**Background**

A firm rents degreasing cells to machine shops for short production runs. Its units are moved often, knocked about and run for long shifts by people who don't own them. It needs a six-axis collaborative robot arm with a degreasing head, bolted to the cell's table. The same arm, with other tools, must also load parts.

**Goals**

- Payload 16 kg including the tool, centred up to 75 mm from the tool face. Reach 900 mm.
- With a tool under 3 kg, base and shoulder turn at 100°/s or more, and the other axes at 160°/s.
- Each axis turns 300° each way, unless links or outside hoses meet first.
- Repeatability ±0.1 mm.
- The head sees parts in depth, sprays degreaser mist, wipes, and changes its own worn pad.
- If power fails at rest, the loaded tool sinks no more than 35 mm.
- Depot staff can replace a joint or a circuit board with hand tools.

**Constraints**

- 1,000 a year. This is a premium product, where uptime matters more than price.
- People work beside it: ISO 10218-1 and ISO/TS 15066 apply.
- The arm is IP54, in mist of a non-flammable solvent.
- The cell's control box supplies 48 V and cuts off at 12 A. Usual work takes about 350 W.
- The table has four M10 threads, 20 mm deep, on a 150 mm square. The footprint is 220 × 220 mm at most.
- Without its table mount, the arm must fit the firm's stands: four M8 screws and two 8 mm pins on a 170 mm circle.
- Tool face to ISO 9409-1-50-4-M6.
- An 8 mm air hose, a 4 mm solvent hose and a 5 mm data cable come up from the table to the head.
- Mass 45 kg at most, with head and table mount, so that two people can lift it.
- The maker casts and machines light machinery. It can't heat-treat light-alloy castings, and tooling must pay for itself at this volume.

The designer's answer:

## What 16 kg does to each joint

The links are 478.4 mm (upper arm) and 360 mm (forearm). With the tool pointing down, the tool face gets 478 + 360 + 120 = 958 mm forward of the base axis.

The worst load on a joint comes with the arm level and the load's centre as far out as it goes. From wrist 1 that is √(120² + (117 + 75)²) = 226 mm. The payload weighs 157 N; link weights are estimates.

| Axis | Payload + links, N m | Continuous / peak, N m | Speed |
|---|---|---|---|
| Base | none, the axis is vertical | 280 / 330 | 120°/s |
| Shoulder | 157 × 1.064 + 98 = 265 | 280 / 330 | 120°/s |
| Elbow | 157 × 0.586 + 29 = 121 | 125 / 150 | 180°/s |
| Wrist 1 | 157 × 0.226 + 2.5 = 38 | 39 / 54 | 180°/s |
| Wrist 2 | 157 × 0.192 + 1 = 31 | 39 / 54 | 180°/s |
| Wrist 3 | small, with the load centred | 39 / 54 | 180°/s |

The base takes the shoulder's module because its bearing takes as tilt what the shoulder's motor carries as torque. So three module sizes make six joints, at 148, 118 and 93 mm across.

## Main choices

| Question | Taken | Alternative | Why it loses |
|---|---|---|---|
| Where the motors sit | in each joint | in the base, with belts | the elbow's 150 N m on a 100 mm pulley pulls 3 kN along the arm |
| Reducer | hollow strain wave, 101:1 | planetary with 3′ of backlash | 3′ is 0.9 mm at 1.06 m, against ±0.1 mm |
| Wrist | three like modules, offset | three axes through one point | needs nested shafts and another family of parts |
| Brake | two pins that stop a slipping star | disc brake released by a coil | the coil must beat the shoulder's 490 N clamping force; each pin's solenoid holds with 2.5 N |
| Large connections | V clamp | screws inside the flange | the wires and the gear block the way to them |

The offset wrist costs torsion: a load held sideways twists the forearm with about 60 N m.

## One joint, from cap to output

Under the cap lie the drive board, encoder rings, brake, rear plate, motor, gear and output flange, all but the board round a wire tube. The shoulder's motor must give 280 / 101 / 0.8 = 3.5 N m continuously, and turns at 120 × 101 / 6 = 2,020 rpm. Its stator is 94 mm across with a 34 mm stack, bonded into the housing so that its heat reaches the outer wall.

Twelve M5 screws hold the gear, with 13 mm in the casting. Whether the threads then hold the screws' preload in untempered metal is still to be worked out.

Each joint has two magnetic rings. One on the motor shaft commutates the motor; an absolute one on the wire tube reads the output itself. The absolute ring runs 0.3 mm under its reader, so calibration must check the signal's strength.

## Holding the load without power

A steel star is squeezed between two bronze washers on the motor shaft. When power goes, springs lift two pins into its path. The star then slips at 2 × 0.3 × 490 N × 17.7 mm = 5.2 N m if the washers bear evenly, which is 525 N m at the shoulder, against its 330 N m peak. At a friction of 0.45 it takes 790 N m, which the connections must bear too; that sum is still to be done. Beyond that, the slip spares the gear's teeth.

The star has four arms and the pins stand 45° apart, so a joint may turn 45 / 101 = 0.45° before it is caught. With shoulder, elbow and wrist 1 all sinking, the load drops 8 + 5 + 2 = 15 mm before the stars are caught. Any slip after that comes on top. Gear friction aside, the shoulder slips 265 / (525 − 265) = 1.0 times as far as it fell, and the others much the same, so the load sinks about 30 mm in all. With a single pin per star, fall and slip would double, to about 60 mm against the 35 mm allowed.

## Connections that open from outside

In the large joints, twenty V teeth carry torque, and two half clamps draw 30° rims together with two tangential screws. In the wrists such rims would fill 9 of the 10 mm between the housings' shoulders, so eight radial M3 screws and a dowel do the work. A stretched rubber ring covers every seam. At turning seams its lip rides on a PTFE ring, so rubber doesn't rub on the housing.

## Pieces

| Pieces | Material | Process | What it asks of the shape |
|---|---|---|---|
| Foot, joint housings, elbow bend | aluminium A356 | gravity die cast, machined | 4 mm housing walls, 3 mm round the shoulder's gear; sand cores in housings and bend |
| Arm tubes | 6061-T6 | drawn tube, faced and bored | plain ends, bonded over 25 mm |
| Flared tube ends | 6061-T6 | turned, milled | round, with teeth or threads |
| Output flanges, half clamps, tool flange | 7075-T6 | turned, milled | round forms with drilled holes |
| Motor shafts | C45 | turned, hardened, ground | run-outs beside the journals |
| Brake pins | 42CrMo4 | turned, hardened, ground | a plain cylinder to guide |
| Stars | stainless 420 | laser cut, hardened | flat, 2 mm |
| Washers; disc springs | phosphor bronze; spring steel | stamped | one thickness each |
| Caps | PC-ABS | injection moulded | 2° of draft, notches for the screws |
| Table plate | S235 | laser cut, drilled | flat |
| Brackets, fingers, pad holder, handle | PA12 | printed | no tools for shapes that may change |

Two like shoulder housings, two like wrist housings and three wrist caps per arm spread the cost of dies and moulds. Wrist 2's housing has a longer port. The castings are specified untempered, since our shop can't temper them. Their strength as cast must be worked out; if it falls short, an outside shop must temper them.

Stiffness sizes the tubes. Under 157 N at full stretch, the 110 × 5 mm upper tube adds about 0.17 mm of sag at the load; 80 × 5 mm would add 0.47 mm.

Motors, gears, bearings, seals, encoder rings, solenoids, force sensor, gripper, camera and sprayer are bought.

## Wires through turning joints

Power and data run from board to board through 19 mm passages, 12 mm in the wrists. As far as wrist 1, three AWG22 wires for each pole share 12 A, 4 A each. Finer wires follow, each 48 V one behind its own fuse.

The wires twist over the stretch on the axis: 134 mm in the shoulder, so a full turn gives 2,680°/m. The wrists' 94 mm gives 3,840°/m, close to the 3,950 that their wires bear. They are gripped untwisted at zero. There are no hard stops; the controller limits travel to 360° each way.

Air, solvent and camera lines stay outside, in a conduit and a coil tied to the arm. A leak then starts outside the housings, but these lines limit the turns.

## A head that changes its pad

A 12 mm aluminium adapter carries gripper, camera and sprayer. The pad sits in a holder with a grooved handle, which two ribbed fingers grip. Each finger opens 10 mm, so the arm can leave a worn pad in a stand, which isn't in the model yet, and take another.

## Assembly and depot work

Each module is built aside: stator, shaft with rotor, rear plate, gear, output flange, brake, rings, board. The arm then goes up from the foot; wires are fed through each connection before it closes. Caps follow, then the head and its hoses.

Three to six cap screws open the way to a joint's board; its plugs, wire holder, cable tie and three or four screws then free it. A joint comes off at its clamps or radial screws once its plugs are pulled, and the arm is then recalibrated.

## Check against the brief

| Target | Verdict |
|---|---|
| 16 kg at 75 mm | to be tested: the sums hold, but the shoulder has only 6% in hand, elbow and wrist 1 only 3%, on estimated link weights; weigh the links and work out the motors' heat and the castings' strength first |
| 900 mm reach | met, 958 mm |
| 100 and 160°/s with a light tool | met, 120 and 180°/s, one axis at a time; with 3 kg at full stretch the shoulder takes (98 + 31) × 2.09 / 0.8 = 337 W of 576 W |
| 300° each way | met inside the arm, 360°; wire life to be tested |
| ±0.1 mm | to be tested |
| See, spray, wipe, change pad | provided, but the camera looks sideways, so the arm must turn to see a part; pad change to be tested |
| Sink under 35 mm | to be tested: by the sums 15 mm before the brakes catch and about 15 mm of slip, 30 mm in all, if the washers bear evenly |
| Depot replacement | hand tools suffice for the screws; a swap with recalibration is to be tested |
| ISO 10218-1, ISO/TS 15066 | to be tested, after a risk assessment and a reliability sum for the safety functions |
| IP54, solvent | to be tested, above all on caps, seals and the 0.6 mm gap at the force sensor; if mist gets in, the foot needs a gasket and the gap a seal too soft to disturb the sensor, and the buyer must name the solvent, as some crack PC-ABS |
| 48 V, 12 A; 350 W in usual work | cut-off respected by the controller; usual draw to be tested |
| Table, stands, tool face, hoses | met: four M10 on a 150 mm square, 19 mm into 20 mm threads; four M8 and two 8 mm pins on 170 mm; four M6 on 50 mm; 8, 4 and 5 mm lines |
| 220 mm footprint | met, 200 × 209 mm over the base socket; the cable's plug stands out further, and if the buyer counts it, the socket must move in |
| 45 kg | met, 33.2 + 2.8 + 1.7 = 37.7 kg, partly estimated |
| 1,000 a year, premium price | not shown: dies and moulds are not costed yet |
| Moves, knocks, long shifts | not shown: work out gear and bearing life, and shocks in transport |

Three trade-offs remain:

- **Power:** the shoulder's peak torque at top speed would take 330 × 2.09 / 0.8 = 860 W, and the box gives 576 W. Heavy loads at full stretch move more slowly.
- **Force sensing:** the tool sensor reads 160 N and 10 N m. That allows 10 / 0.26 = 38 N across the pad's end, less the head's own moment; wiping must show if it is enough. A full payload held 75 mm out gives 12 N m or more, beyond its range, so force-guided loading would need a larger sensor.
- **Contact:** the joints have no torque sensors, so a touch on the arm must be judged from motor current. So the controller caps speed beside people, and stops at any torque beyond what load and motion need. Both limits are set before release from measured contact forces, which must stay within ISO/TS 15066; that lengthens the cycle.

design.py (build123d, millimetres) builds the pieces and their assembly, and ends with product, the parts list, where each made piece names the folder of its shop programs. Its other words: bodies: what moves as one, the first standing still; joins: how the copies of a body hold; joints: a tree, each at 0 in the pose drawn; stops: copies that meet at the end of a range; couples: gears, screws, belts and cables; followers: pushed along until they touch; springs: their two ends; cables: drawn only; order: each copy with the way it comes from, and how far; show: about six seconds of the product at work; stands: false if it is held, hung or bolted down; mounted: what a wall, door or bench holds; part_of: the larger machine; yearly: how many are made in a year; spec: the ratings, loads, sizes and flows of such a product; drives: what moves each axis; tools: tool points with their payload; harnesses: wires and cables with their ends, holds and runs, cut to length. Part 1 of 4:

FILE: design.py
"""Six-axis collaborative arm, 16 kg and 900 mm, on a table plate, with a degreasing head."""
import functools
from dataclasses import dataclass
from math import acos, cos, hypot, pi, radians, sin, sqrt, tan

from build123d import *


# ---- Axes
SHOULDER_HEIGHT = 180.7
UPPER_ARM = 478.4
FOREARM = 360
UPPER_OFFSET = 176  # sideways from the base axis
FORE_OFFSET = 39
WRIST_OFFSET = 174.15
WRIST_STEP = 119.85
FLANGE_STEP = 116.55
POSE = {"base": 31.8, "shoulder": -40, "elbow": -77.4, "wrist 1": -27.4, "wrist 2": 90, "wrist 3": -121}
PAYLOAD = 16
TRAVEL = 360  # each way, set by the controller

# ---- Common to all joints
WALL, GEAR_WALL = 4, 3
LEAD = 0.5  # lead-in chamfer
EDGE = 0.3
SLIP = 0.04  # play of a spigot, on its diameter
PILOT, WIDE_PILOT = 0.01, 0.02  # mean play of the H6/h5 seats that centre the wave generator, and the gear and the rear plate
BOND = 0.1  # play of a bonded seat, on its diameter
BEARING_GRIP, DOWEL_GRIP, SEAL_GRIP = 0.008, 0.02, 0.2  # interference on the diameter: k5 journals, pin holes reamed under size, rubber seal cases
HUB_GRIP, TUBE_GRIP = 0.02, 0.05  # the encoder rings are pressed on lightly and can be drawn off again; the wire tube stays in its flange
PORT_STEP = 0.8  # a side port's radius is so much under its housing's
RING_WALL, RING_STRETCH = 2, 0.6  # stretched onto its seat, a flat ring is flush with its housing
RING_LIP, RING_LIP_T, RING_LIP_TIP, RING_LIP_AT, RING_SQUEEZE = 2.6, 0.85, 0.3, 0.15, 0.3  # its lips lean in, to so far from its bore
SLIDE_RING_T, SLIDE_HUB, SLIDE_PLAY, OUTPUT_SEAL_AT = 0.5, 1.6, 0.6, 2  # its hub lies in the housing's mouth, ahead of the output seal
CLEARANCE = {2: 2.4, 3: 3.4, 4: 4.5, 5: 5.5, 6: 6.6, 8: 8.5, 10: 11}
PITCH = {2: 0.4, 3: 0.5, 4: 0.7, 5: 0.8, 6: 1, 8: 1.25, 10: 1.5}
HEAD = {2: 3.8, 3: 5.5, 4: 7, 5: 8.5, 6: 10, 8: 13, 10: 16}
GEAR_RATIO, GEAR_EFFICIENCY = 101, 0.8
MOTOR_EMF = 30.5  # volts between phases at top speed, of the 34 that a 48 V bridge gives
GEAR_SCREWS, OUTPUT_SCREWS, CAM_SCREWS = 12, 16, 4
SLOTS, POLES, END_TURN, AIR_GAP = 18, 16, 5, 0.5
BEARING_W, SHAFT_SEAL_W = 7, 4
UNDERCUT_W, UNDERCUT = 1.2, 0.2  # run-out for the grinding wheel at the journals' shoulders
TUBE_SEAL_W, CAM_WEB = 5, 3.5  # in the wave generator
OUTPUT_DOWEL_ANGLE = 180 / OUTPUT_SCREWS  # clocks the flange on its gear
PRELOAD_GAP, PRELOAD_STRIP = 1.6, 0.5  # working height and strip of the wave spring
HUB_LENGTH, HUB_WALL, RELIEF = 5.5, 1.7, 1.5  # bulkhead's hub round the shaft seal, and its recess behind the flexspline
LOBE_W = 8
FILLER_FOOT, FILLER_ROOT = 0.75, 3  # the web behind a clamped port: its foot's place under the port's axis, in radii of the bore, and its fillets
LEAD_NOTCH_W, LEAD_NOTCH_H, LEAD_ANGLE = 8, 7, -18  # way out for the motor's leads
PLATE_T, PLATE_SPIGOT = 10, 2  # rear bearing plate
SMALL_THREAD = 7.5  # depth of the M3 threads for pillars and plate
BOARD_T, BOARD_PILLAR, BOARD_ANGLES = 1.6, 16, (60, 180, 300)
HOLDER_HOLE, PLUNGER_HOLE, TIE_HOLE, TIE_EDGE = 12, 4, 3, 3.5  # the bus's plugs pass the holder's hole
THICK_BUS, THIN_BUS, TOOL_BUS = 4.2, 3.3, 2.3  # across its wires: as far as wrist 1, in the wrists, to the tool
PILLAR_AF, PILLAR_STUD = 5, 5

# Heights over the rear plate's seat
BRAKE_AT, WASHER_T, STAR_T = 10.5, 1, 2
DISC_AT = BRAKE_AT + 2 * WASHER_T + STAR_T
WASHER_PLAY, CLIP_PLAY = 0.15, 0.1
SHAFT_END, TUBE_END = 19.5, 23.5
MOTOR_RING, OUTPUT_RING = (17.2, 24.2), (20.5, 24.8)  # foot and magnetic face; the output ring's fine poles run 0.3 from their reader
STEADY_TOP = 24  # of the bearing between the two rings, which steadies the wire tube
BOARD_AT = PLATE_T + BOARD_PILLAR
PIN_D, PIN_FLOOR, PIN_BODY, PIN_STEM_D, PIN_LENGTH, PIN_STROKE, PIN_ANGLES = 8, 2, 9, 3, 17, 2.5, (120, 165)  # half the pitch of the star's arms apart
PIN_BORE, PIN_BORE_DEPTH, PIN_VENT = 4.2, 7, 2
STAR_ARMS, STAR_ARM_W, STAR_TIP_W, STAR_FLANK, STAR_HOLLOW, STAR_PLAY = 4, 5, 3, 36, 6, 0.3
SOLENOID_D, SOLENOID_H, PLUNGER_TAIL = 13, 15, 0.5

# Heat bridge from the large boards' inverter to the rear plate
BRIDGE_R, BRIDGE_W, BRIDGE_SCREWS, BRIDGE_COUNTERBORE, BRIDGE_SEAT, BRIDGE_BOSS, BRIDGE_BOSS_D = 32, 8, (-70, -36), 6, 10, 18, 6  # screws and boss by their angles
GAP_PAD_T, GAP_PAD_SQUEEZED, GAP_PAD_END = 1.5, 1.15, 10
BRIDGE_H = BOARD_PILLAR - GAP_PAD_SQUEEZED

# Clamped connection
TEETH, FLANK, FACE_GAP, POCKET_DEPTH, TOOTH_HEIGHT, KEY_TOOTH = 20, 30, 0.2, 1.8, 1.6, 3
RIM_T, CLAMP_SLIT = 2.8, 3
# Screwed connection
SPIGOT_R, COLLAR_R, COLLAR_END, SPIGOT_BACK, RADIAL_AT, RADIAL_SCREWS, RADIAL_THREAD = 41, 44.5, 3.5, 4.2, -0.5, 8, 6
DOWEL_R, DOWEL_DEPTH, DOWEL_PLAY, COUNTERSINK = 37, 5, 3.1, 6.8
RADIAL_ANGLES = [(k + 0.5) * 360 / RADIAL_SCREWS for k in range(RADIAL_SCREWS)]

# Caps
CAP_WALL, CAP_DRAFT, CAP_LEAN, BEAD_OUT, BEAD_H, NOTCH_W, NOTCH_FLOOR = 2.4, 2, 4.5, 1.2, 3.5, 7.5, 2
GASKET_T, GASKET_SQUEEZED = 2, 1.45  # closed-cell foam, squeezed by a third across the slanted seat
LUG_W, LUG_T, LUG_DEPTH, LUG_BESIDE, LUG_PLAY, LUG_SEAT_D, LUG_SEAT_WALL = 6, 1.4, 3, 18, 0.15, 10, 3.4  # they centre a cap and take a push on it


@dataclass(frozen=True)
class Shaft:
    """The motor shaft's diameters, and what sits on its rear end"""
    name: str
    bore: float
    tube: float
    passage: float
    front: tuple  # bearing: name, bore, outside
    rear: tuple
    steady: tuple  # bearing between the encoder rings, with its width
    preload: int  # newtons, more than the gear's thrust
    seal: float
    tube_seal: float
    rotor: float
    brake: float
    groove: float
    clip_t: float
    cam_screw: tuple
    pin_r: float
    board_r: float
    board_screw_r: float
    output_poles: tuple  # reader, pole pairs of the master track, length of a pair
    motor_poles: tuple
    sockets: tuple  # on the board: power from the wire tube, all from the port, to the motor, data and earth from the wire tube

    cam_screw_r = property(lambda s: (s.bore + s.front[1]) / 4)
    output_track = property(lambda s: s.output_poles[1] * s.output_poles[2] / (2 * pi))
    motor_track = property(lambda s: s.motor_poles[1] * s.motor_poles[2] / (2 * pi))
    motor_ring_r = property(lambda s: round(s.motor_track + 1.5))
    board_flat = property(lambda s: s.board_r - 3.5)
    flats = property(lambda s: s.groove - 0.2)
    friction_d = property(lambda s: s.brake + 14)


LARGE = Shaft("Large", bore=23, tube=22, passage=19, front=("6807", 35, 47), rear=("6806", 30, 42), steady=("6707", 35, 44, 5), preload=260, seal=42, tube_seal=40,
              rotor=40, brake=28, groove=26.6, clip_t=1.5, cam_screw=(3, 10), pin_r=29, board_r=46, board_screw_r=39,
              output_poles=("iC-MU150", 32, 3), motor_poles=("AS5304", 38, 4), sockets=((-3, -35), (28, 20), (37.5, -12.5), (-13, -34)))
SMALL = Shaft("Small", bore=15, tube=14, passage=12, front=("6805", 25, 37), rear=("6804", 20, 32), steady=("6706", 30, 37, 4), preload=120, seal=32, tube_seal=26,
              rotor=28, brake=18, groove=17, clip_t=1.2, cam_screw=(2, 8), pin_r=24, board_r=35.5, board_screw_r=30.5,
              output_poles=("iC-MU", 32, 2.56), motor_poles=("AS5304", 32, 4), sockets=((1, -28), (22.5, 13), (25.5, -9), (-8.5, -27)))


@dataclass(frozen=True)
class Joint:
    """One size of joint module. Its origin is where its axis meets the side port's; the cap lies toward +z, the port toward +x."""
    name: str
    radius: float
    out: float  # origin to the output's seam
    port: float  # origin to the port's seam
    band: float  # width of the flat ring
    blend: tuple  # of the port into the barrel: at the crotch, and more toward the flanks
    rim: tuple  # the cap's seat: height on the axis, slant
    cap: tuple  # top, crown, corner radius
    pillar_r: float  # of the cap's screws
    pillars: tuple  # angle of each, and the length of the pillar under it
    plate_angles: tuple
    gear_phase: float
    shaft: Shaft
    gear: int
    gear_face: float
    gear_d: float
    gear_pcd: float
    spline_d: float
    spline_pcd: float
    spline_w: float
    cross_w: float
    brim: float
    pitch_d: float
    screw: int
    gear_screw: int
    output_screw: int
    flange_t: float
    seal_w: float
    stator: tuple  # outside, bore, stack
    clamp: tuple  # radius of the V rim, radius of the screws, seat of their heads, their length
    disc: tuple  # the brake's spring: strip, height of its cone, fitted height
    grams: tuple  # stator, rotor, and the gear's five parts
    drive: tuple  # N m without end and at the controller's limit, degrees a second

    front = property(lambda j: j.band / 2 - j.out)
    cross_at = property(lambda j: j.gear_face + j.spline_w + 1)
    shoulder = property(lambda j: j.cross_at + j.cross_w + j.brim)
    floor = property(lambda j: j.cross_at + j.gear_screw)
    stack_at = property(lambda j: j.shoulder + BEARING_W + 1.5 + END_TURN)
    seat = property(lambda j: j.stack_at + j.stator[2] + END_TURN + 0.5)
    nose = property(lambda j: j.gear_face + TUBE_SEAL_W + 8)
    sleeve_r = property(lambda j: j.stator[0] / 2 + WALL)
    plate_screw_r = property(lambda j: j.stator[0] / 2 + 3.5)
    neck_r = property(lambda j: j.spline_d / 2 + 2.5)
    race_r = property(lambda j: (j.gear_pcd + j.spline_pcd) / 4)
    port_r = property(lambda j: j.radius - PORT_STEP)
    port_web = property(lambda j: 7 if j.clamp else 5)  # takes the arm's moment from the flange's neck to the wall
    port_bore = property(lambda j: j.neck_r - 6 if j.clamp else SPIGOT_R - 8)
    clamp_r = property(lambda j: j.radius - RING_WALL)
    gear_angles = property(lambda j: spaced(GEAR_SCREWS, j.gear_phase))
    pillar_angles = property(lambda j: [angle for angle, _ in j.pillars])
    clip_at = property(lambda j: DISC_AT + j.disc[2])
    motor_torque = property(lambda j: j.drive[0] / GEAR_RATIO / GEAR_EFFICIENCY)
    motor_amps = property(lambda j: round(j.motor_torque * radians(j.drive[2]) * GEAR_RATIO / sqrt(3) / MOTOR_EMF, 1))


CORNERS = (45, 135, 225, 315)
SHOULDER = Joint("Shoulder", radius=74, out=88, port=UPPER_OFFSET - 88, band=15, blend=(2, 20), rim=(54.5, 16), cap=(86, 3, 13), pillar_r=66,
                 pillars=((30, 60), (90, 55), (150, 50), (210, 50), (270, 55), (330, 60)), plate_angles=(30, 150, 210, 330), gear_phase=15,
                 shaft=LARGE, gear=32, gear_face=-76, gear_d=142, gear_pcd=132, spline_d=110, spline_pcd=100, spline_w=14, cross_w=23.4,
                 brim=3.6, pitch_d=81.3, screw=5, gear_screw=40, output_screw=25, flange_t=5, seal_w=6, stator=(94, 58, 34), clamp=(61, 66.5, 7, 20),
                 disc=(0.75, 1.15, 1.1), grams=(1150, 330, 230, 450, 480, 960, 980), drive=(280, 330, 120))
ELBOW = Joint("Elbow", radius=59, out=69, port=70, band=14, blend=(1.5, 16), rim=(35, 23), cap=(72, 2.5, 11), pillar_r=51.5,
              pillars=tuple(zip(CORNERS, (45, 40, 40, 45))), plate_angles=CORNERS, gear_phase=0,
              shaft=LARGE, gear=25, gear_face=-58, gear_d=110, gear_pcd=102, spline_d=85, spline_pcd=77, spline_w=10, cross_w=19.7,
              brim=3.3, pitch_d=63.5, screw=4, gear_screw=35, output_screw=20, flange_t=4.5, seal_w=6, stator=(76, 49, 19), clamp=(48, 52.5, 6, 16),
              disc=(0.6, 0.95, 0.95), grams=(460, 85, 130, 160, 200, 490, 460), drive=(125, 150, 180))
WRIST = Joint("Wrist", radius=46.5, out=60, port=WRIST_STEP - 60, band=10, blend=(2, 12), rim=(31, 20), cap=(60.5, 3, 9), pillar_r=39.7,
              pillars=tuple(zip(BOARD_ANGLES, (45, 40, 45))), plate_angles=(30, 150, 270), gear_phase=15,
              shaft=SMALL, gear=17, gear_face=-52, gear_d=80, gear_pcd=74, spline_d=60, spline_pcd=54, spline_w=6.5, cross_w=16,
              brim=3, pitch_d=43.2, screw=3, gear_screw=25, output_screw=16, flange_t=4, seal_w=5, stator=(60, 38, 13), clamp=(),
              disc=(0.45, 0.75, 0.75), grams=(210, 45, 70, 50, 70, 230, 210), drive=(39, 54, 180))
LONG_PORT = WRIST_OFFSET - FORE_OFFSET - WRIST.out  # wrist 2's housing

# ---- Tubes and bend
UPPER_TUBE, FORE_TUBE = (110, 5), (86, 4)  # outside, wall
TUBE_LAP, TUBE_SKIM = 25, 0.5  # the bonded seats are bored
TUBE_PIN, TUBE_PIN_LENGTH = 1.5, 6  # a spring pin clocks each end to its tube
WIRE_CLIP_AT, WIRE_CLIP_W, WIRE_CLIP_H = 38, 8, 5.5  # in the tube ends
FLARES = {  # joint, tube, where the cone starts and ends, where the tube starts
    "shoulder": (SHOULDER, UPPER_TUBE, 13, 32, 38),
    "elbow": (ELBOW, UPPER_TUBE, 12, 20, 24),
    "forearm": (ELBOW, FORE_TUBE, 13, 27, 33)}
WRIST_FLARE = (8, 15, 18)
BEND_SEAM = UPPER_OFFSET - FORE_OFFSET - ELBOW.out
UPPER_TUBE_LENGTH = UPPER_ARM - SHOULDER.port - ELBOW.port - FLARES["shoulder"][4] - FLARES["elbow"][4]
FORE_TUBE_LENGTH = FOREARM - BEND_SEAM - WRIST.port - FLARES["forearm"][4] - WRIST_FLARE[2]

# ---- Foot and table plate
TABLE_PLATE, TABLE_PLATE_T, TABLE_PLATE_CORNER, TABLE_BOLTS, SPACER_D, SPACER_H = 200, 8, 2, 150, 24, 16
ANCHOR_LENGTH, ANCHOR_WASHER = 45, 2
TABLE_TOP = ANCHOR_LENGTH - ANCHOR_WASHER - TABLE_PLATE_T - SPACER_H  # over the tips of the bolts, which go so far into the table
FOOT_R, FOOT_SKIRT, FOOT_CONE, FOOT_BOLT_R = 95, 22, 80, 85
FOOT_SEAM = SHOULDER_HEIGHT - SHOULDER.out
FOOT_POCKET_FLOOR, FOOT_POCKET_R, FOOT_POCKET_SPREAD, FOOT_BOLT_SEAT, FOOT_BOLT_BORE = 28, 7.5, 50, 22, 14
FOOT_ROOM_R, FOOT_PIN_SEAT, FOOT_PIN_DEPTH, FOOT_PIN_SLOT = 75, 8.05, 10, 3
SOCKET_HEIGHT, SOCKET_SEAT, SOCKET_SPOT, SOCKET_THREAD = 13, 93, 22, (16, 1.5)
EARTH_R, EARTH_ANGLE, EARTH_POCKET_W, EARTH_POCKET_H, EARTH_THREAD = 84, 68, 12, 8, 10  # the earth screw, in the foot's underside
TERMINAL_T, TOOTHED_WASHER_T = 0.8, 0.5

# ---- Tool flange, heights over the tool face
TOOL_PCD, TOOL_SPIGOT, TOOL_RECESS, TOOL_PIN = 50, 63, 31.5, 6  # ISO 9409-1-50-4-M6
TOOL_R, TOOL_SPIGOT_H, TOOL_RECESS_H, TOOL_FLANGE_T, TOOL_GAP = 45.5, 6.5, 6, 11, 0.6
TOOL_SEAM = FLANGE_STEP - WRIST.out
SENSOR_D, SENSOR_H, SENSOR_SCREW_R, SENSOR_PILOT, TOOL_WEB = 82, 13, 36.5, 20, 6
SENSOR_BACK_R, SENSOR_ANGLES, TOOL_ROOM_R = 30.5, [30 + 60 * k for k in range(6)], 34
TOOL_FLOOR = TOOL_FLANGE_T + SENSOR_H + TOOL_WEB
TOOL_BOARD_R, TOOL_BOARD_HOLE, TOOL_PILLAR_R, TOOL_PILLAR = 32, 13, 27.5, 5
TOOL_SOCKETS = ((17, 0), (-14, 0), (0, 12))  # on the board: bus, sensor, tool
TOOL_TIE, TOOL_TIE_HOLES = (2, -19), 6
LANES = 3  # wires side by side in each pole of the bus
POWER_NETS, DATA_NETS, PHASES = ["+48V"] * LANES + ["GND"] * LANES, ["BUS_A", "PE", "BUS_B", "PE"], ["U", "V", "W"]
PORT_NETS = [*POWER_NETS[:LANES], *DATA_NETS[:2], *POWER_NETS[LANES:], *DATA_NETS[2:]]
FUSED, TOOL_BUS_NETS = [f"+48V_F{lane + 1}" for lane in range(LANES)], ["+48V", "GND", "BUS_A", "BUS_B", "PE"]
SENSOR_NETS = ["+3V3", "GND", "SCK", "MISO", "MOSI", "CS_SENSOR"]
TOOL_NETS = ["TOOL_A", "TOOL_B", "IN_1", "IN_0", "+24V", "OUT_1", "OUT_0", "GND"]  # pins 1 to 8 of the M8 socket
TOOL_SOCKET_Z, TOOL_SOCKET_SEAT, TOOL_SOCKET_SPOT, TOOL_SOCKET_THREAD = 43.5, 44.5, 12, (8, 1)

# ---- Degreasing head, in the tool's frame
ADAPTER_R, ADAPTER_T, ADAPTER_SEAT, BRACKET_SCREWS = 46.5, 12, 5, 16
CAMERA, CAMERA_Z, CAMERA_BACK, CAMERA_SCREWS = (90, 25, 25), 9, -51, 45
LENSES = ((-34, 6), (-18, 8), (11, 11), (33, 8))  # place, diameter
CAMERA_BRACKET_W, CAMERA_BRACKET_TOP, CAMERA_PLUG, CAMERA_PLUG_AT = 57, 27, 26, 7
BRACKET_RIM, BRACKET_PANEL, COVER_SEAMS = 1.5, 1.2, 72  # a sunk panel within each bracket's rim; the gripper's cover ends at two seams
GRIPPER, GRIPPER_BAND, GRIPPER_END, GRIPPER_EAR_T, GRIPPER_SCREWS = (83, 50), -66, -83, 4, (36, 62)
FINGER_W, FINGER_IN, FINGER_LAP, FINGER_OUT, FINGER_TOP, FINGER_STEP, FINGER_TIP = 24, 27, 37, 47, -108, -128, -157
FINGER_SCREW_Z, FINGER_SCREWS, FINGER_RIB_Z, FINGER_RIB = -116, 12, -129, 2
JAW_OPENS = 10  # of each jaw's 15; the handle stops the rest
HANDLE_TOP, HANDLE_W, HANDLE_TONGUE = -125, 26, (30, 8)
HOLDER, HOLDER_TOP, HOLDER_BOLT_Z, HOLDER_BOLT_SUNK = (62, 58, 33), -133, -149, 8
PAD, PAD_END, PAD_SEAM = (60, 58), -250, 14
PAD_POCKET, PAD_SQUEEZE, BLADE_T, BLADE_END = (54, 50, 29), 0.5, 4, -230  # the pad's neck in its holder, and the blade that backs it
SPRAYER_AT, SPRAYER, SPRAYER_TOP = 54, (17, 36), 45
NEEDLES = ((-8, 14), (8, 20))
FITTING, FITTINGS = 12, [(SPRAYER_AT + SPRAYER[0] / 2, SPRAYER[1] / 2, z) for z in (30, 14)]  # push-in
SPRAY_PATH = [(62.5, 0, -12), (62.5, 0, -25), (63, -1, -39), (66, -3, -52), (71, -5, -65), (77, -7, -78), (83, -9, -91), (90, -11, -103), (95, -13, -116), (99, -15, -130),
              (102, -17, -145), (106, -18, -161), (108, -19, -178), (109, -19, -194), (108, -17, -210), (107, -14, -224), (104, -11, -237), (95, -9, -245)]
NOZZLE_WAY = (-24, 3, 19)

# ---- Hose guides
CONDUIT_D, CONDUIT_SPAN, CONDUIT_ANGLE, CONDUIT_PITCH = 26, (136, 388), -12, 7
COIL_D, COIL_WIRE, COIL_PITCH, COIL_TURNS, COIL_AT, COIL_ANGLE = 64, 8, 8.6, 13, 120, 81
TIE_W, TIE_T = 4.8, 1.2
SMALL_TIE_W, SMALL_TIE_T, DRESS_D, COIL_TIE_TAIL, COIL_TIE_ANGLE = 2.5, 1, 13, 105, -10
UPPER_TIES, FORE_TIES = (146, 378), (143,)

BELOW, ABOVE = (Align.CENTER, Align.CENTER, Align.MAX), (Align.CENTER, Align.CENTER, Align.MIN)
ALONG_X = Rot(0, 90, 0)


# ======== Sketch helpers
def spaced(count, first=0):
    return [first + k * 360 / count for k in range(count)]


def polar(r, angles):
    return [(r * cos(radians(a)), r * sin(radians(a))) for a in angles]


def on_circle(r, angles, z=0):
    return [Rot(0, 0, a) * Pos(r, 0, z) for a in angles]


def radial(r, angles, z):
    """Places on a barrel, with their z pointing outward."""
    return [place * ALONG_X for place in on_circle(r, angles, z)]


def eased(points):
    """A closed outline's corners as (start, middle of the arc or None, end). A third number rounds a corner, or chamfers it if negative."""
    out = []
    for before, corner, after in zip([points[-1], *points], points, [*points[1:], points[0]]):
        at, size = Vector(corner[:2]), corner[2] if len(corner) > 2 else 0
        u, v = (Vector(before[:2]) - at).normalized(), (Vector(after[:2]) - at).normalized()
        half = acos(min(1, max(-1, u.dot(v)))) / 2
        leg = size / tan(half) if size > 0 else -size
        middle = at + (u + v).normalized() * (size / sin(half) - size) if size > 0 else None
        out.append((at + u * leg, middle, at + v * leg))
    return out


def outline(points, plane=Plane.XZ):
    corners = eased(points)
    with BuildSketch(plane) as sketch:
        with BuildLine():
            for (start, middle, end), following in zip(corners, [*corners[1:], corners[0]]):
                if middle is not None:
                    ThreePointArc(start, middle, end)
                elif (end - start).length > 1e-6:
                    Line(start, end)
                if (following[0] - end).length > 1e-6:
                    Line(end, following[0])
        make_face()
    return sketch.sketch


def ring_profile(bore, outside, z0, z1, edge=0):
    return [(bore / 2, z0, -edge), (outside / 2, z0, -edge), (outside / 2, z1, -edge), (bore / 2, z1, -edge)]


def both_ways(half):
    """A profile and its mirror image about z = 0."""
    return [*[(r, -z, *ease) for r, z, *ease in reversed(half)], *half]


def turned(profile):
    with BuildPart() as part:
        revolve(outline(profile), Axis.Z)
    return part.part


def at_each(tool, places):
    """A copy of a hole's shape at each place."""
    return [place * tool for place in places]


def blind_thread(d, depth):
    """A tapped hole down from z = 0, with the tap drill's run-out under it."""
    core, end = (d - PITCH[d]) / 2, depth + 2 * PITCH[d]
    return turned([(0, 0), (d / 2, 0), (d / 2, -depth), (core, -depth), (core, -end), (0, -end - core * tan(radians(20)))])


def pin_seat(d, depth):
    """A reamed hole up from z = 0, with the drill's run-out beyond it."""
    drilled = round(d) / 2 - 0.1
    return turned([(0, 0), (d / 2, 0), (d / 2, depth), (drilled, depth), (drilled, depth + 1), (0, depth + 1 + drilled * tan(radians(20)))])


def countersunk_hole(depth):
    r, head = CLEARANCE[3] / 2, COUNTERSINK / 2
    return turned([(0, 0.2), (head + 0.2, 0.2), (r, r - head), (r, -depth), (0, -depth)])


# ======== Connections: the seam lies at z = 0, the toothed or spigot side above it
def v_rim(j, side):
    """From a clamped flange's face over its 30 degree flank to its neck."""
    rim_r = j.clamp[0]
    return [(rim_r, side * FACE_GAP), (rim_r, side * RIM_T), (j.neck_r, side * (RIM_T + (rim_r - j.neck_r) * tan(radians(FLANK))))]


def port_profile(j):
    """The pocketed flange or screwed collar of a port, from its bore out to its shoulder."""
    back = -j.band / 2
    if j.clamp:
        return [(j.port_bore, back - j.port_web), (j.port_bore, -FACE_GAP, -LEAD), *v_rim(j, -1), (j.neck_r, back)]
    return [(j.port_bore, back - j.port_web), (j.port_bore, back, -LEAD), (SPIGOT_R, back), (SPIGOT_R, COLLAR_END, -LEAD), (COLLAR_R, COLLAR_END, -EDGE), (COLLAR_R, back)]


def v_ridges(j, r0, r1, top, bottom):
    """Twenty radial ridges with 30 degree flanks; the wide one clocks the connection."""
    apex, ridges = -FACE_GAP - POCKET_DEPTH, []
    for angle in spaced(TEETH):
        upper, lower = ((z - apex) / tan(radians(FLANK)) + (KEY_TOOTH / 2 if angle == 0 else 0) for z in (top, bottom))
        points = [(-upper, top), (-lower, bottom), (lower, bottom), (upper, top)] if lower > 1e-6 else [(-upper, top), (0, bottom), (upper, top)]
        with BuildPart() as ridge:
            extrude(outline(points, Plane.YZ.offset(r0)), r1 - r0, dir=(1, 0, 0))
        ridges.append(Rot(0, 0, angle) * ridge.part)
    return ridges


@functools.cache
def face_teeth(j):
    tip = FACE_GAP - TOOTH_HEIGHT
    with BuildPart() as teeth:
        add(v_ridges(j, j.spline_d / 2 - 2, j.clamp[0] + 1, FACE_GAP, tip))
        revolve(outline(ring_profile(j.spline_d, 2 * j.clamp[0], tip - 1, 1)), Axis.Z, mode=Mode.INTERSECT)
    return teeth.part


@functools.cache
def port_flange(j):
    root = -j.band / 2 - j.port_web
    profile = port_profile(j)
    with BuildPart() as flange:
        revolve(outline([*profile, (profile[-1][0] - 1, root)]), Axis.Z)
        if j.clamp:
            add(v_ridges(j, j.port_bore - 2, j.clamp[0] + 1, 0, -FACE_GAP - POCKET_DEPTH), mode=Mode.SUBTRACT)
        else:
            add(at_each(countersunk_hole(5), radial(COLLAR_R, RADIAL_ANGLES, RADIAL_AT)), mode=Mode.SUBTRACT)
            with Locations((-DOWEL_R, 0, 0)):
                Hole(DOWEL_PLAY / 2)
    return flange.part


def spigot_holes():
    """Radial threads and the dowel's seat in the spigot of a screwed connection."""
    return [*at_each(blind_thread(3, RADIAL_THREAD), radial(SPIGOT_R, RADIAL_ANGLES, RADIAL_AT)), Pos(-DOWEL_R, 0, -WRIST.band / 2) * pin_seat(3 - DOWEL_GRIP, DOWEL_DEPTH)]


def clamp_profile(j):
    half, bore, bottom = j.band / 2 - 0.8, j.neck_r + 0.5, j.clamp[0] + 0.3
    mouth, root = (RIM_T + (j.clamp[0] - r) * tan(radians(FLANK)) for r in (bore, bottom))
    return [(bore, -half, -EDGE), (j.clamp_r, -half, -LEAD), (j.clamp_r, half, -LEAD), (bore, half, -EDGE), (bore, mouth), (bottom, root), (bottom, -root), (bore, -mouth)]


def make_half_clamp(j):
    _, screw_r, head_seat, length = j.clamp
    with BuildPart() as clamp:
        revolve(outline(clamp_profile(j)), Axis.Z)
        split(bisect_by=Plane.ZX.offset(CLAMP_SLIT / 2))
        with Locations(Plane.ZX):
            with Locations((0, screw_r)):
                Hole(CLEARANCE[j.screw] / 2)
        with BuildSketch(Plane.ZX.offset(head_seat)):
            with Locations((0, screw_r + 5)):
                SlotCenterToCenter(10, j.screw + 4, rotation=90)
        extrude(amount=j.radius, mode=Mode.SUBTRACT)
        add(Pos(-screw_r, CLAMP_SLIT / 2, 0) * Rot(90, 0, 0) * blind_thread(j.screw, length - head_seat), mode=Mode.SUBTRACT)
    return clamp.part


def ring_lip(j):
    """From the flat ring's outside over the tip of a lip, which leans in at 45 degrees, and through the groove behind it to the bore."""
    tip, bore = j.band / 2 + RING_SQUEEZE, j.clamp_r - RING_STRETCH
    outside, edge = bore + RING_WALL, bore + RING_LIP_AT
    groove, slope = outside - RING_LIP_T, lambda r, under=0: (r, tip + edge + RING_LIP_TIP - r - under * sqrt(2))
    return [slope(outside), (edge + RING_LIP_TIP, tip), (edge, tip), slope(edge, RING_LIP_T), slope(groove, RING_LIP_T), (groove, tip - RING_LIP, 0.5), (bore, tip - RING_LIP)]


def flat_ring_profile(j):
    """As moulded: it is drawn into the clamp that stretches it and the faces that bend its lips. Fitted, the tips lie 0.25 to 0.75 inside
    the shoulders' edges, fold further in, and press with 30 N at most."""
    return both_ways(ring_lip(j))


def make_flat_ring(j):
    return turned(flat_ring_profile(j))


def slide_ring_profile(j):
    """At a turning seam the flat ring's lip presses this ring on the housing's face, where it slides with 0.1 to 0.3 N m."""
    face, hub, outside = j.band / 2, (j.gear_d - SLIDE_PLAY) / 2, j.radius - RING_STRETCH
    back, end, bore = face - SLIDE_RING_T, face + SLIDE_HUB, hub - SLIDE_HUB
    return [(bore, back), (outside, back), (outside, face), (hub, face), (hub, end, -EDGE), (bore, end)]


def make_slide_ring(j):
    return turned(slide_ring_profile(j))


# ======== Housings and caps
def rim_plane(j, lift=0):
    height, slant = j.rim[0] + lift, radians(j.rim[1])
    return Plane((0, 0, height), x_dir=(cos(slant), 0, sin(slant)), z_dir=(-sin(slant), 0, cos(slant)))


def port_neck(j, end):
    """The side port, lofted from its round end through saddle-shaped sections that run out into the barrel."""
    barrel, r, (crotch, flank), count = j.radius - 0.2, j.port_r, j.blend, 48

    def point(angle, t):
        c, s = abs(cos(angle)), sin(angle)
        on_barrel = lambda q: Vector(sqrt(barrel ** 2 - (q * c) ** 2), q)
        spread = 1 / hypot(1 / (crotch + flank * c * c), c / (0.6 * (barrel - r * c)))
        a, b, d, e = Vector(end, r), on_barrel(r) * 0.8 + Vector(end, r) * 0.2, on_barrel(r + spread / 4), on_barrel(r + spread)
        p = a * (1 - t) ** 3 + b * 3 * t * (1 - t) ** 2 + d * 3 * t * t * (1 - t) + e * t ** 3
        return Vector(p.X, p.Y * cos(angle), p.Y * s)

    loop = lambda points: Wire([Edge.make_spline(points, periodic=True, parameters=list(range(count + 1)))])
    rows = [[point(radians(a), k / 6) for a in spaced(count, -90)] for k in range(7)]
    sections, root = [loop(row) for row in rows], loop([Vector(0, 0.8 * p.Y, 0.8 * p.Z) for p in rows[-1]])
    return Solid(Shell([Face(sections[0]), *Shell.make_loft(sections).faces(), *Shell.make_loft([sections[-1], root], True).faces(), Face(root)]))


@functools.cache
def housing_skin(j, port, stock=0):
    with BuildPart() as skin:
        with Locations((0, 0, j.front - stock)):
            Cylinder(j.radius, 3 * j.radius, align=ABOVE)
        add(port_neck(j, port - j.band / 2))
        split(bisect_by=rim_plane(j, stock), keep=Keep.BOTTOM)
    return skin.part


def port_filler(j, port_end):
    """Between the gear's wall and the port's flange. Its foot runs on to the port's wall at both sides, and takes the flange's moment on a broad, rounded root"""
    level, half, end = -FILLER_FOOT * j.port_bore, 0.4 * j.radius, port_end + 1
    side = [(j.radius, -j.out), (j.radius, level), (half, level, FILLER_ROOT), (half, j.floor)]
    with BuildPart() as filler:
        extrude(outline([*side, *[(-y, *rest) for y, *rest in reversed(side)]], Plane.YZ), end, dir=(1, 0, 0))
        extrude(outline([(0, -j.out), (end, -j.out), (end, level + FILLER_ROOT), (port_end, level + FILLER_ROOT), (port_end, level, FILLER_ROOT), (0, level)]), j.radius, both=True)
    return filler.part


@functools.cache
def housing_room(j, port, stock=0):
    """The cored room round the motor's sleeve, open to the cap and to the side port"""
    inside, port_end, top = j.radius - WALL, port - j.band / 2 - j.port_web, j.seat + stock
    gear_wall = j.gear_d / 2 + GEAR_WALL
    lobes = {a: j.plate_screw_r for a in j.plate_angles} | {a: j.radius - WALL for a in j.pillar_angles}
    with BuildPart() as room:
        revolve(outline([(0, j.floor), (inside, j.floor, 1.2), (inside, 2 * j.radius), (0, 2 * j.radius)]), Axis.Z)
        revolve(outline([(0, 0), (port_end, 0), (port_end, j.port_r - WALL, 2), (0, j.port_r - WALL - 1)]), Axis.X)
        revolve(outline([(0, -j.out), (gear_wall, -j.out), (gear_wall, j.floor, 2), (j.sleeve_r, j.floor, 1.2), (j.sleeve_r, top), (0, top)]), Axis.Z, mode=Mode.SUBTRACT)
        if port_end - gear_wall < 5:  # a web fills what is too narrow for the core
            add(port_filler(j, port_end), mode=Mode.SUBTRACT)
        with BuildSketch(Plane.XY.offset(j.floor - 3)):
            for angle, r in lobes.items():
                with Locations(Rot(0, 0, angle) * Pos(r / 2, 0)):
                    SlotCenterToCenter(r, LOBE_W)
            with Locations((-0.7, 0)):  # the ribs stop short of the port
                Circle(inside + 0.1, mode=Mode.INTERSECT)
        extrude(amount=top - j.floor + 3, mode=Mode.SUBTRACT)
        with BuildSketch(Plane.YZ.rotated((0, 0, LEAD_ANGLE)).offset(j.sleeve_r - 2 * WALL)):
            with Locations((0, j.seat)):
                RectangleRounded(LEAD_NOTCH_W, 2 * LEAD_NOTCH_H, 2)
        extrude(amount=2.5 * WALL)
    return room.part


def gear_bore_profile(j):
    """From the housing's mouth over the gear's shoulder and the hub to the shaft seal's seat."""
    gear_r, hub_r, seal_r, hub_end, relief = j.gear_d / 2, j.shaft.front[2] / 2 + HUB_WALL, j.shaft.seal / 2, j.shoulder - HUB_LENGTH, j.shoulder + RELIEF
    return [(gear_r + LEAD, j.front), (gear_r, j.front + 2 * LEAD), (gear_r, j.shoulder), (j.race_r + 1, j.shoulder), (j.race_r + 1, relief, RELIEF), (hub_r, relief, RELIEF), (hub_r, hub_end),
            (seal_r, hub_end, -LEAD), (seal_r, hub_end + SHAFT_SEAL_W), (seal_r - 1, hub_end + SHAFT_SEAL_W)]


def motor_bore_profile(j):
    """From the front bearing's seat over the stator's to the rear plate's."""
    bearing_r, stator_r = j.shaft.front[2] / 2, j.stator[0] / 2
    return [(j.shaft.seal / 2 - 1, j.shoulder), (bearing_r, j.shoulder), (bearing_r, j.shoulder + BEARING_W, -LEAD), (stator_r - 1.5, j.shoulder + BEARING_W, 1),
            (stator_r - 1.5, j.stack_at), (stator_r, j.stack_at), (stator_r, j.seat - LEAD), (stator_r + LEAD, j.seat)]


def lug_tips(j):
    """A cap has a lug at each side of each screw, but none where the wires come up."""
    r, angles = j.radius - LUG_SEAT_WALL, [angle + side * LUG_BESIDE for angle in j.pillar_angles for side in (-1, 1)]
    return [Rot(0, 0, a) * Pos(r, 0, round(j.rim[0] + r * cos(radians(a)) * tan(radians(j.rim[1])) - LUG_DEPTH, 1)) for a in angles if LUG_BESIDE < a < 360 - LUG_BESIDE]


def pillar_reliefs(j):
    """Where a cap's pillar stands too near the cast wall to be turned, the wall is milled back"""
    tight = j.radius - WALL - j.pillar_r < PILLAR_AF / sqrt(3) + 1
    return on_circle(j.radius - LUG_SEAT_WALL - LUG_SEAT_D / 2, j.pillar_angles * tight, j.seat)


def gear_seat_wall(j):
    """The elbow's short port reaches the gear's seat, whose wall runs on across its bore"""
    with BuildPart() as wall:
        revolve(outline(ring_profile(j.gear_d + EDGE, j.gear_d + 2 * GEAR_WALL, -j.port_bore - 1, j.floor), Plane.XZ.rotated((0, 0, -20))), Axis.Z, 40)
    return wall.part


def make_housing(j, port=None):
    port = port or j.port
    with BuildPart() as housing:
        add(housing_skin(j, port))
        add(housing_room(j, port), mode=Mode.SUBTRACT)
        revolve(outline([(0, j.front), *gear_bore_profile(j), *motor_bore_profile(j), (0, j.seat)]), Axis.Z, mode=Mode.SUBTRACT)
        with Locations(Pos(port, 0, 0) * ALONG_X):
            Cylinder(j.port_bore + 3 if j.clamp else SPIGOT_R - 2, j.band / 2 + j.port_web, align=BELOW, mode=Mode.SUBTRACT)
            Cylinder(j.port_bore, j.band / 2 + j.port_web + LEAD, align=BELOW, mode=Mode.SUBTRACT)
            add(port_flange(j))
        if j is ELBOW:
            add(gear_seat_wall(j))
        with Locations(on_circle(j.gear_pcd / 2, j.gear_angles, j.shoulder)):
            Cylinder(j.screw / 2, j.floor - j.shoulder + 1, align=ABOVE, mode=Mode.SUBTRACT)
        seats = on_circle(j.plate_screw_r, j.plate_angles, j.seat) + on_circle(j.pillar_r, j.pillar_angles, j.seat)
        add(at_each(blind_thread(3, SMALL_THREAD), seats), mode=Mode.SUBTRACT)
        with Locations([tip * Pos(-LUG_SEAT_D / 2, 0, -1) for tip in lug_tips(j)]):
            Cylinder(LUG_SEAT_D / 2, 3 * LUG_DEPTH, align=ABOVE, mode=Mode.SUBTRACT)
        for place in pillar_reliefs(j):
            with Locations(place):
                Cylinder(LUG_SEAT_D / 2, j.radius, align=ABOVE, mode=Mode.SUBTRACT)
    return housing.part


def cap_dome(j, inset):
    """The cap's drafted side, round corner and leaning crown, so far under its outer face."""
    top, crown, corner = j.cap
    low, reach = j.rim[0] - j.radius * tan(radians(j.rim[1])) - 2, j.radius + 3
    with BuildPart() as sky:
        with BuildSketch(Plane.XZ):
            with BuildLine():
                Bezier((0, 0), (reach / 2, 0), (reach, -crown))
                Polyline((reach, -crown), (2 * reach, 100), (0, 100), (0, 0))
            make_face()
        revolve(axis=Axis.Z)
    with BuildPart() as dome:
        with Locations((0, 0, low)):
            Cone(j.radius - inset, j.radius - inset - 100 * tan(radians(CAP_DRAFT)), 100, align=ABOVE)
        add(Pos(0, 0, top - inset) * Rot(0, -CAP_LEAN, 0) * sky.part, mode=Mode.SUBTRACT)
        fillet(dome.faces().sort_by(Axis.Z)[-1].edges().filter_by(lambda e: e.length > 2 * j.radius), corner - inset)
    return dome.part


def pillar_tops(j):
    return [Rot(0, 0, angle) * Pos(j.pillar_r, 0, j.seat + length) for angle, length in j.pillars]


def cap_notches(j, width, floor):
    """A drafted notch for each screw, open toward the rim."""
    with BuildPart() as notch:
        for rise in (0, 20):
            with BuildSketch(Plane.XY.offset(rise)):
                with Locations((10, 0)):
                    SlotCenterToCenter(20, width + 2 * rise * tan(radians(2)))
        loft()
    return at_each(Pos(0, 0, floor) * notch.part, pillar_tops(j))


@functools.cache
def cap_outside(j):
    with BuildPart() as bead:
        slant = cos(radians(j.rim[1]))
        for lift, r in ((0, BEAD_OUT), (BEAD_H - 1, BEAD_OUT - 0.15), (BEAD_H, BEAD_OUT - 0.9)):
            with BuildSketch(rim_plane(j, GASKET_SQUEEZED + lift)):
                Ellipse((j.radius + r) / slant, j.radius + r)
        loft(ruled=True)
    with BuildPart() as outside:
        add(cap_dome(j, 0))
        split(bisect_by=rim_plane(j, GASKET_SQUEEZED + 1))
        add(cap_notches(j, NOTCH_W, NOTCH_FLOOR), mode=Mode.SUBTRACT)
        add(bead.part)
    return outside.part


def cap_ribs(j, out, height):
    """Drafted ribs that rise from the lugs' tips, and reach so far beyond their seats."""
    with BuildPart() as rib:
        with BuildSketch():
            with Locations(((out - LUG_W) / 2, 0)):
                Rectangle(LUG_W + out, LUG_T)
        extrude(amount=height, taper=-0.6)
    return at_each(rib.part, lug_tips(j))


def cap_lugs(j):
    return cap_ribs(j, -LUG_PLAY, 2 * LUG_DEPTH + GASKET_T)


@functools.cache
def cap_room(j):
    with BuildPart() as room:
        add(cap_dome(j, CAP_WALL))
        split(bisect_by=rim_plane(j, GASKET_SQUEEZED))
        add(cap_ribs(j, CAP_WALL, j.radius), mode=Mode.SUBTRACT)
        add(cap_notches(j, NOTCH_W + 2 * NOTCH_FLOOR, 0), mode=Mode.SUBTRACT)
    return room.part


def make_cap(j):
    with BuildPart() as cap:
        add(cap_outside(j))
        add(cap_room(j), mode=Mode.SUBTRACT)
        add(cap_lugs(j))
        with Locations(pillar_tops(j)):
            Cylinder(CLEARANCE[3] / 2, NOTCH_FLOOR, align=ABOVE, mode=Mode.SUBTRACT)
    return cap.part


def gasket_radii(j):
    return j.radius + 0.3, j.radius - LUG_SEAT_WALL


def make_gasket(j):
    slant, (outside, inside) = cos(radians(j.rim[1])), gasket_radii(j)
    with BuildPart() as gasket:
        with BuildSketch():
            Ellipse(outside / slant, outside)
            Ellipse(inside / slant, inside, mode=Mode.SUBTRACT)
        extrude(amount=GASKET_T)
    return gasket.part


# ======== Inside a joint
def output_flange_profile(j):
    face, recess, s = j.out + j.gear_face, j.spline_d / 2, j.shaft
    web, lip = face - j.flange_t, j.band / 2 + OUTPUT_SEAL_AT + j.seal_w + 0.5
    if j.clamp:
        rim = [(recess, web), (recess, FACE_GAP), *v_rim(j, 1)]
    else:
        spigot = SPIGOT_R - SLIP / 2
        rim = [(recess + EDGE, web), (recess + EDGE, -j.band / 2, -EDGE), (spigot, -j.band / 2, -LEAD), (spigot, SPIGOT_BACK, -EDGE), (j.neck_r, SPIGOT_BACK)]
    seat = (s.tube + HUB_GRIP - TUBE_GRIP) / 2
    return [(s.passage / 2, web, 0.8), *rim, (j.neck_r, lip, -LEAD), (recess + SLIP / 2, lip, -EDGE), (recess + SLIP / 2, face), (seat, face, -EDGE), (seat, web + 1), (s.passage / 2, web + 1)]


def output_dowel(j, z=0):
    return on_circle(j.spline_pcd / 2, [OUTPUT_DOWEL_ANGLE], z)[0]


def make_output_flange(j):
    with BuildPart() as flange:
        revolve(outline(output_flange_profile(j)), Axis.Z)
        with Locations(on_circle(j.spline_pcd / 2, spaced(OUTPUT_SCREWS))):
            Hole(CLEARANCE[j.screw] / 2)
        with Locations(output_dowel(j)):
            Hole((3 - DOWEL_GRIP) / 2)
        if j.clamp:
            add(face_teeth(j))
        else:
            add(spigot_holes(), mode=Mode.SUBTRACT)
    return flange.part


def wire_tube_profile(j, stock=0):
    """Its mouths are rounded for the wires."""
    bore, r, low, high = j.shaft.passage / 2, (j.shaft.tube + HUB_GRIP) / 2 + stock, j.gear_face - j.flange_t + 1, j.seat + TUBE_END
    return [(bore, low, LEAD), (r, low, -EDGE - stock), (r, high, -EDGE - stock), (bore, high, LEAD)]


def make_wire_tube(j):
    return turned(wire_tube_profile(j))


def motor_shaft_profile(j, stock=0):
    """Its journals and its nose, on which the shaft seal runs, are ground."""
    s = j.shaft
    (front, rear), bore = ((bearing[1] + BEARING_GRIP) / 2 for bearing in (s.front, s.rear)), s.bore / 2
    nose, rotor, brake = (s.front[1] - PILOT) / 2 + stock, (s.rotor - SLIP) / 2, (s.brake + HUB_GRIP) / 2
    collar, clip, end = j.shoulder + BEARING_W, j.seat + j.clip_at - CLIP_PLAY, j.seat + SHAFT_END
    run_out = lambda r, z, side: [(r + 1.5, z), (r - UNDERCUT, z), (r - UNDERCUT, z + side * UNDERCUT_W), (r + stock, z + side * UNDERCUT_W)][::side]
    return [(bore, j.nose, -EDGE), (nose, j.nose, -EDGE - stock), (nose, j.shoulder - 1), (front + stock, j.shoulder), *run_out(front, collar, -1), (front + 1.5, collar + 2),
            (rotor + 1.5, collar + 2), (rotor + 1.5, j.stack_at), (rotor, j.stack_at), (rotor, j.seat - 2, -LEAD), (rear + 1.5, j.seat - 2), *run_out(rear, j.seat, 1),
            (rear + stock, j.seat + BRAKE_AT, -EDGE - stock), (brake, j.seat + BRAKE_AT), (brake, clip), (s.groove / 2, clip), (s.groove / 2, clip + s.clip_t + CLIP_PLAY),
            (brake, clip + s.clip_t + CLIP_PLAY), (brake, end, -EDGE), (bore, end, -EDGE)]


def cam_thread(s):
    return s.cam_screw[1] - 2.5

def make_motor_shaft(j):
    s = j.shaft
    with BuildPart() as shaft:
        revolve(outline(motor_shaft_profile(j)), Axis.Z)
        add(at_each(Rot(180, 0, 0) * blind_thread(s.cam_screw[0], cam_thread(s)), on_circle(s.cam_screw_r, spaced(CAM_SCREWS), j.nose)), mode=Mode.SUBTRACT)
        with Locations(on_circle(s.flats / 2 + 1, (90, 270), j.seat + BRAKE_AT)):  # two flats drive the friction washers
            Box(2, s.brake, SHAFT_END, align=ABOVE, mode=Mode.SUBTRACT)
    return shaft.part


def rear_plate_profile(j):
    bearing_r, spigot, outside = j.shaft.rear[2] / 2, (j.stator[0] - WIDE_PILOT) / 2, j.plate_screw_r + 2.9
    return [(bearing_r, 0, -LEAD), (spigot - 1.8, 0), (spigot - 1.8, -PLATE_SPIGOT), (spigot, -PLATE_SPIGOT, -EDGE), (spigot, 0), (outside, 0, -EDGE),
            (outside, PLATE_T, -LEAD), (bearing_r - 3, PLATE_T, -EDGE), (bearing_r - 3, BEARING_W + PRELOAD_GAP), (bearing_r, BEARING_W + PRELOAD_GAP)]


def make_rear_plate(j):
    s = j.shaft
    with BuildPart() as plate:
        revolve(outline(rear_plate_profile(j)), Axis.Z)
        with Locations(on_circle(j.plate_screw_r, j.plate_angles)):
            Hole(CLEARANCE[3] / 2)
        add(at_each(blind_thread(3, PILLAR_STUD + 1), on_circle(s.board_screw_r, BOARD_ANGLES, PLATE_T)), mode=Mode.SUBTRACT)
        with Locations(on_circle(s.pin_r, PIN_ANGLES, PIN_FLOOR)):
            Cylinder(PIN_D / 2, PLATE_T, align=ABOVE, mode=Mode.SUBTRACT)
            Hole(PIN_VENT / 2)
        if s is LARGE:
            with Locations(on_circle(BRIDGE_R, (*BRIDGE_SCREWS, BRIDGE_BOSS))):
                Hole(3 / 2)
    return plate.part


def make_heat_bridge():
    """It curves round the brake and the encoder rings, under the switches. A fourth screw holds the board down on its boss.
    Vias, pad and bridge lead the heat into the rear plate, so the shoulder's rated work warms its board by only about 13 K."""
    with BuildPart() as bridge:
        with BuildSketch():
            with BuildLine(mode=Mode.PRIVATE):
                spine = CenterArc((0, 0), BRIDGE_R, BRIDGE_SCREWS[0], BRIDGE_BOSS - BRIDGE_SCREWS[0])
            SlotArc(spine, BRIDGE_W)
        extrude(amount=BRIDGE_H)
        with Locations(on_circle(BRIDGE_R, BRIDGE_SCREWS, BRIDGE_H)):
            CounterBoreHole(CLEARANCE[3] / 2, BRIDGE_COUNTERBORE / 2, BRIDGE_H - BRIDGE_SEAT)
        with Locations(on_circle(BRIDGE_R, [BRIDGE_BOSS])):
            Cylinder(BRIDGE_BOSS_D / 2, BOARD_PILLAR, align=ABOVE)
            Hole(CLEARANCE[3] / 2)
    return bridge.part


def make_gap_pad():
    """Drawn as cut, into the bridge that squeezes it against the board. It insulates, and passes 0.8 W for each kelvin."""
    section = ring_profile(2 * BRIDGE_R - BRIDGE_W, 2 * BRIDGE_R + BRIDGE_W, 0, GAP_PAD_T)
    with BuildPart() as pad:
        revolve(outline(section), Axis.Z, revolution_arc=GAP_PAD_END - BRIDGE_SCREWS[0])
    return pad.part


def star_outline(s):
    """The pin meets an arm in its hollow flank, clear of its corner: at the shoulder's highest slip torque with 0.9 GPa, or 2.2 if it has caught only 0.3."""
    tip, hub = s.pin_r - PIN_STEM_D / 2 - 0.6, s.pin_r - PIN_D / 2 - 1.5
    flank = [(tip, STAR_TIP_W / 2, 0.5), (tip - (STAR_ARM_W - STAR_TIP_W) / 2 / tan(radians(STAR_FLANK)), STAR_ARM_W / 2, STAR_HOLLOW)]
    arm = [*[(x, -y, r) for x, y, r in reversed(flank)], *flank, (*polar(hub, [180 / STAR_ARMS])[0], 8)]
    return [(x * cos(a) - y * sin(a), x * sin(a) + y * cos(a), r) for a in map(radians, spaced(STAR_ARMS, sum(PIN_ANGLES) / 2)) for x, y, r in arm]


def make_brake_star(s):
    with BuildPart() as star:
        extrude(outline(star_outline(s), Plane.XY), STAR_T)
        Hole((s.brake + STAR_PLAY) / 2)
    return star.part


def make_friction_washer(s):
    with BuildSketch() as hole:
        Circle((s.brake + WASHER_PLAY) / 2)
        Rectangle(s.friction_d, s.flats + WASHER_PLAY, mode=Mode.INTERSECT)
    with BuildPart() as washer:
        Cylinder(s.friction_d / 2, WASHER_T, align=ABOVE)
        extrude(hole.sketch, WASHER_T, mode=Mode.SUBTRACT)
    return washer.part


def disc_spring_profile(j):
    (strip, cone, _), bore, outside = j.disc, (j.shaft.brake + STAR_PLAY) / 2, j.shaft.friction_d / 2
    return [(bore, cone), (outside, 0), (outside, strip), (bore, cone + strip)]


def make_disc_spring(j):
    """As pressed, and so drawn into washer and circlip. Fitted, the three sizes give 490, 210 and 100 N, on the level part of their curves, so that
    0.1 in the stack changes that by 6% at most. On dry bronze (friction 0.3 to 0.45) the star slips at 5.2 to 7.8, 2.2 to 3.4 and 0.77 to 1.15 N m:
    1.4 times the joint's peak torque at least, and under what the gear bears for a moment. Star and washers go in degreased."""
    return turned(disc_spring_profile(j))


def brake_pin_profile(stock=0):
    r, stem = (PIN_D - 0.05) / 2 + stock, PIN_STEM_D / 2
    return [(0, PIN_BORE_DEPTH), (PIN_BORE / 2, PIN_BORE_DEPTH), (PIN_BORE / 2, 0), (r, 0, -EDGE), (r, PIN_BODY, -EDGE), (stem, PIN_BODY, 0.5), (stem, PIN_LENGTH, -EDGE), (0, PIN_LENGTH)]


def make_brake_pin():
    return turned(brake_pin_profile())


PIN_SPRING = {"wire": 0.3, "outer": 3.8, "active_coils": 12, "free_length": 14}  # 0.7 N with the pin up, 1.1 N with it down; at top speed it rises 0.9 between two arms


def make_pin_spring():
    return turned(ring_profile(PIN_SPRING["outer"] - 2 * PIN_SPRING["wire"], PIN_SPRING["outer"], 0, PIN_BORE_DEPTH))


def board_screws(s):
    return polar(s.board_screw_r, BOARD_ANGLES) + (polar(BRIDGE_R, [BRIDGE_BOSS]) if s is LARGE else [])


def make_drive_board(s):
    with BuildPart() as board:
        with BuildSketch():
            Circle(s.board_r)
            split(bisect_by=Plane.YZ.offset(s.board_flat), keep=Keep.BOTTOM)  # the wires come up past this edge
            Circle(HOLDER_HOLE / 2, mode=Mode.SUBTRACT)
            with Locations(board_screws(s)):
                Circle(3.2 / 2, mode=Mode.SUBTRACT)
            with Locations(polar(s.pin_r, PIN_ANGLES)):
                Circle(PLUNGER_HOLE / 2, mode=Mode.SUBTRACT)
            with Locations((s.board_flat - TIE_EDGE, TIE_EDGE)):
                Circle(TIE_HOLE / 2, mode=Mode.SUBTRACT)
        extrude(amount=BOARD_T)
    return board.part


# ======== Bought parts of a joint
# The gear's teeth and the cam's oval, the bearings' balls and rollers and the solenoid's two pins are left out
def make_stator(j):
    outside, bore, stack = j.stator
    coil_r = (bore + outside) / 4 - 0.5
    with BuildPart() as stator:
        revolve(outline(ring_profile(bore, outside - SLIP, 0, stack, EDGE)), Axis.Z)
        with PolarLocations(bore / 2, SLOTS, 180 / SLOTS):
            Box(outside / 2 - bore / 2, 1.5, stack, align=ABOVE, mode=Mode.SUBTRACT)
        with BuildSketch(*[Plane.YZ.rotated((0, 0, a)).offset(coil_r) for a in spaced(SLOTS)]):
            with Locations((0, stack / 2)):
                RectangleRounded(pi * bore / SLOTS - 0.6, stack + 2 * END_TURN, 2.5)
        extrude(amount=(outside - bore) / 4 - 2, both=True)
    return stator.part


def make_rotor(j):
    _, bore, stack = j.stator
    with BuildPart() as rotor:
        revolve(outline(ring_profile(j.shaft.rotor, bore - 2 * AIR_GAP, 0, stack, EDGE)), Axis.Z)
        with PolarLocations(bore / 2 - AIR_GAP, POLES):  # gaps between the magnets
            Box(3.6, 1.2, stack, align=ABOVE, mode=Mode.SUBTRACT)
    return rotor.part


def make_flexspline(j):
    cup, brim_at, rim, wall = j.pitch_d / 2, j.shoulder - j.brim, (j.gear_d - WIDE_PILOT) / 2, 0.6
    with BuildPart() as hat:
        revolve(outline([(cup - wall, j.gear_face + 1), (cup, j.gear_face + 1), (cup, j.shoulder - 2 * wall), (j.race_r, j.shoulder - 2 * wall), (j.race_r, brim_at),
                         (rim, brim_at), (rim, j.shoulder, -LEAD), (j.race_r, j.shoulder), (j.race_r, j.shoulder - wall), (cup - wall, j.shoulder - wall)]), Axis.Z)
        with Locations(on_circle(j.gear_pcd / 2, j.gear_angles, j.shoulder)):
            Hole(CLEARANCE[j.screw] / 2)
    return hat.part


def make_circular_spline(j):
    with BuildPart() as spline:
        revolve(outline(ring_profile(j.pitch_d + 0.1, j.spline_d, j.gear_face, j.gear_face + j.spline_w, EDGE)), Axis.Z)
        with Locations(on_circle(j.spline_pcd / 2, spaced(OUTPUT_SCREWS), j.gear_face)):
            Hole(CLEARANCE[j.screw] / 2)
        with Locations(output_dowel(j, j.gear_face)):
            Hole(DOWEL_PLAY / 2)  # the rim centres the output flange, and the dowel only clocks it
    return spline.part


def make_wave_generator(j):
    s, face, back, outside = j.shaft, j.gear_face + 1, j.gear_face + j.spline_w, j.pitch_d / 2 - 0.65
    pocket, pilot, hub_end = s.cam_screw_r + HEAD[s.cam_screw[0]] / 2 + 0.4, s.front[1] / 2, j.nose + 2.5
    race = lambda z, way: [(outside - 4.5, z), (outside - 4.5, z + way), (outside - 1.2, z + way), (outside - 1.2, z)][::way]
    seal_seat = [(pocket, face + TUBE_SEAL_W), (s.tube_seal / 2, face + TUBE_SEAL_W), (s.tube_seal / 2, face, -EDGE)]
    with BuildPart() as cam:
        revolve(outline([(s.bore / 2, j.nose - CAM_WEB), (pocket, j.nose - CAM_WEB), *seal_seat, *race(face, 1), (outside, face), (outside, back), *race(back, -1),
                         (pilot + 2.5, back), (pilot + 2.5, hub_end), (pilot, hub_end, -EDGE), (pilot, j.nose), (s.bore / 2, j.nose)]), Axis.Z)
        with Locations(on_circle(s.cam_screw_r, spaced(CAM_SCREWS), j.nose)):
            Hole(CLEARANCE[s.cam_screw[0]] / 2)
    return cam.part


def raceway(j, gap):
    middle, roller = j.cross_at + j.cross_w / 2, j.screw / 2
    return [(j.race_r + gap, middle - roller), (j.race_r + gap + roller, middle), (j.race_r + gap, middle + roller)]


def make_cross_outer_ring(j):
    back, outside = j.cross_at + j.cross_w, (j.gear_d - WIDE_PILOT) / 2
    with BuildPart() as ring:
        revolve(outline([(j.race_r, j.cross_at), *raceway(j, 0), (j.race_r, back), (outside, back), (outside, j.cross_at, -LEAD)]), Axis.Z)
        with Locations(on_circle(j.gear_pcd / 2, j.gear_angles, back)):
            Hole(CLEARANCE[j.screw] / 2)
    return ring.part


def make_cross_inner_ring(j):
    face, bore, gap = j.cross_at - 1, j.pitch_d / 2 + 1.5, -0.05
    with BuildPart() as ring:
        revolve(outline([(bore, face), (j.race_r + gap, face), *raceway(j, gap), (j.race_r + gap, face + j.cross_w), (bore, face + j.cross_w)]), Axis.Z)
        with Locations(on_circle(j.spline_pcd / 2, spaced(OUTPUT_SCREWS), face)):
            Cylinder(j.screw / 2, 8, align=ABOVE, mode=Mode.SUBTRACT)
    return ring.part


def make_bearing_ring(bearing, inner):
    _, bore, outside, width = (*bearing, BEARING_W)[:4]
    seat, section = (bore if inner else outside) / 2, (outside - bore) / 2
    race, ball, middle = bore / 2 + 0.3 * section + (0 if inner else 0.05), 0.4 * section, width / 2
    return turned([(seat, 0, -EDGE), (race, 0), (race, middle - ball), (race + ball, middle), (race, middle + ball), (race, width), (seat, width, -EDGE)])  # one ridge for the balls


def make_lip_seal(bore, outside, width):
    lip, case = bore / 2 - 0.1, (outside + SEAL_GRIP) / 2
    return turned([(lip + 0.5, 0), (case, 0, -EDGE), (case, width, -EDGE), (case - 1, width), (case - 1, 1.2), (lip + 1.5, 1.2), (lip + 1.3, width - 0.8), (lip + 0.4, width - 0.8), (lip, width - 1.4)])


def make_wave_spring(bore, outside, gap):
    """Drawn 0.15 into the faces on which it presses."""
    strip, low, high = PRELOAD_STRIP, -0.15, gap + 0.15
    crests = [(outside * x, z) for x, z in ((-0.52, low), (-0.4, low), (-0.08, high - strip), (0.08, high - strip), (0.4, low), (0.52, low))]
    with BuildPart() as spring:
        extrude(outline([*crests, *[(x, z + strip) for x, z in reversed(crests)]]), outside, both=True)
        revolve(outline(ring_profile(bore, outside, -1, gap + 1)), Axis.Z, mode=Mode.INTERSECT)
    return spring.part
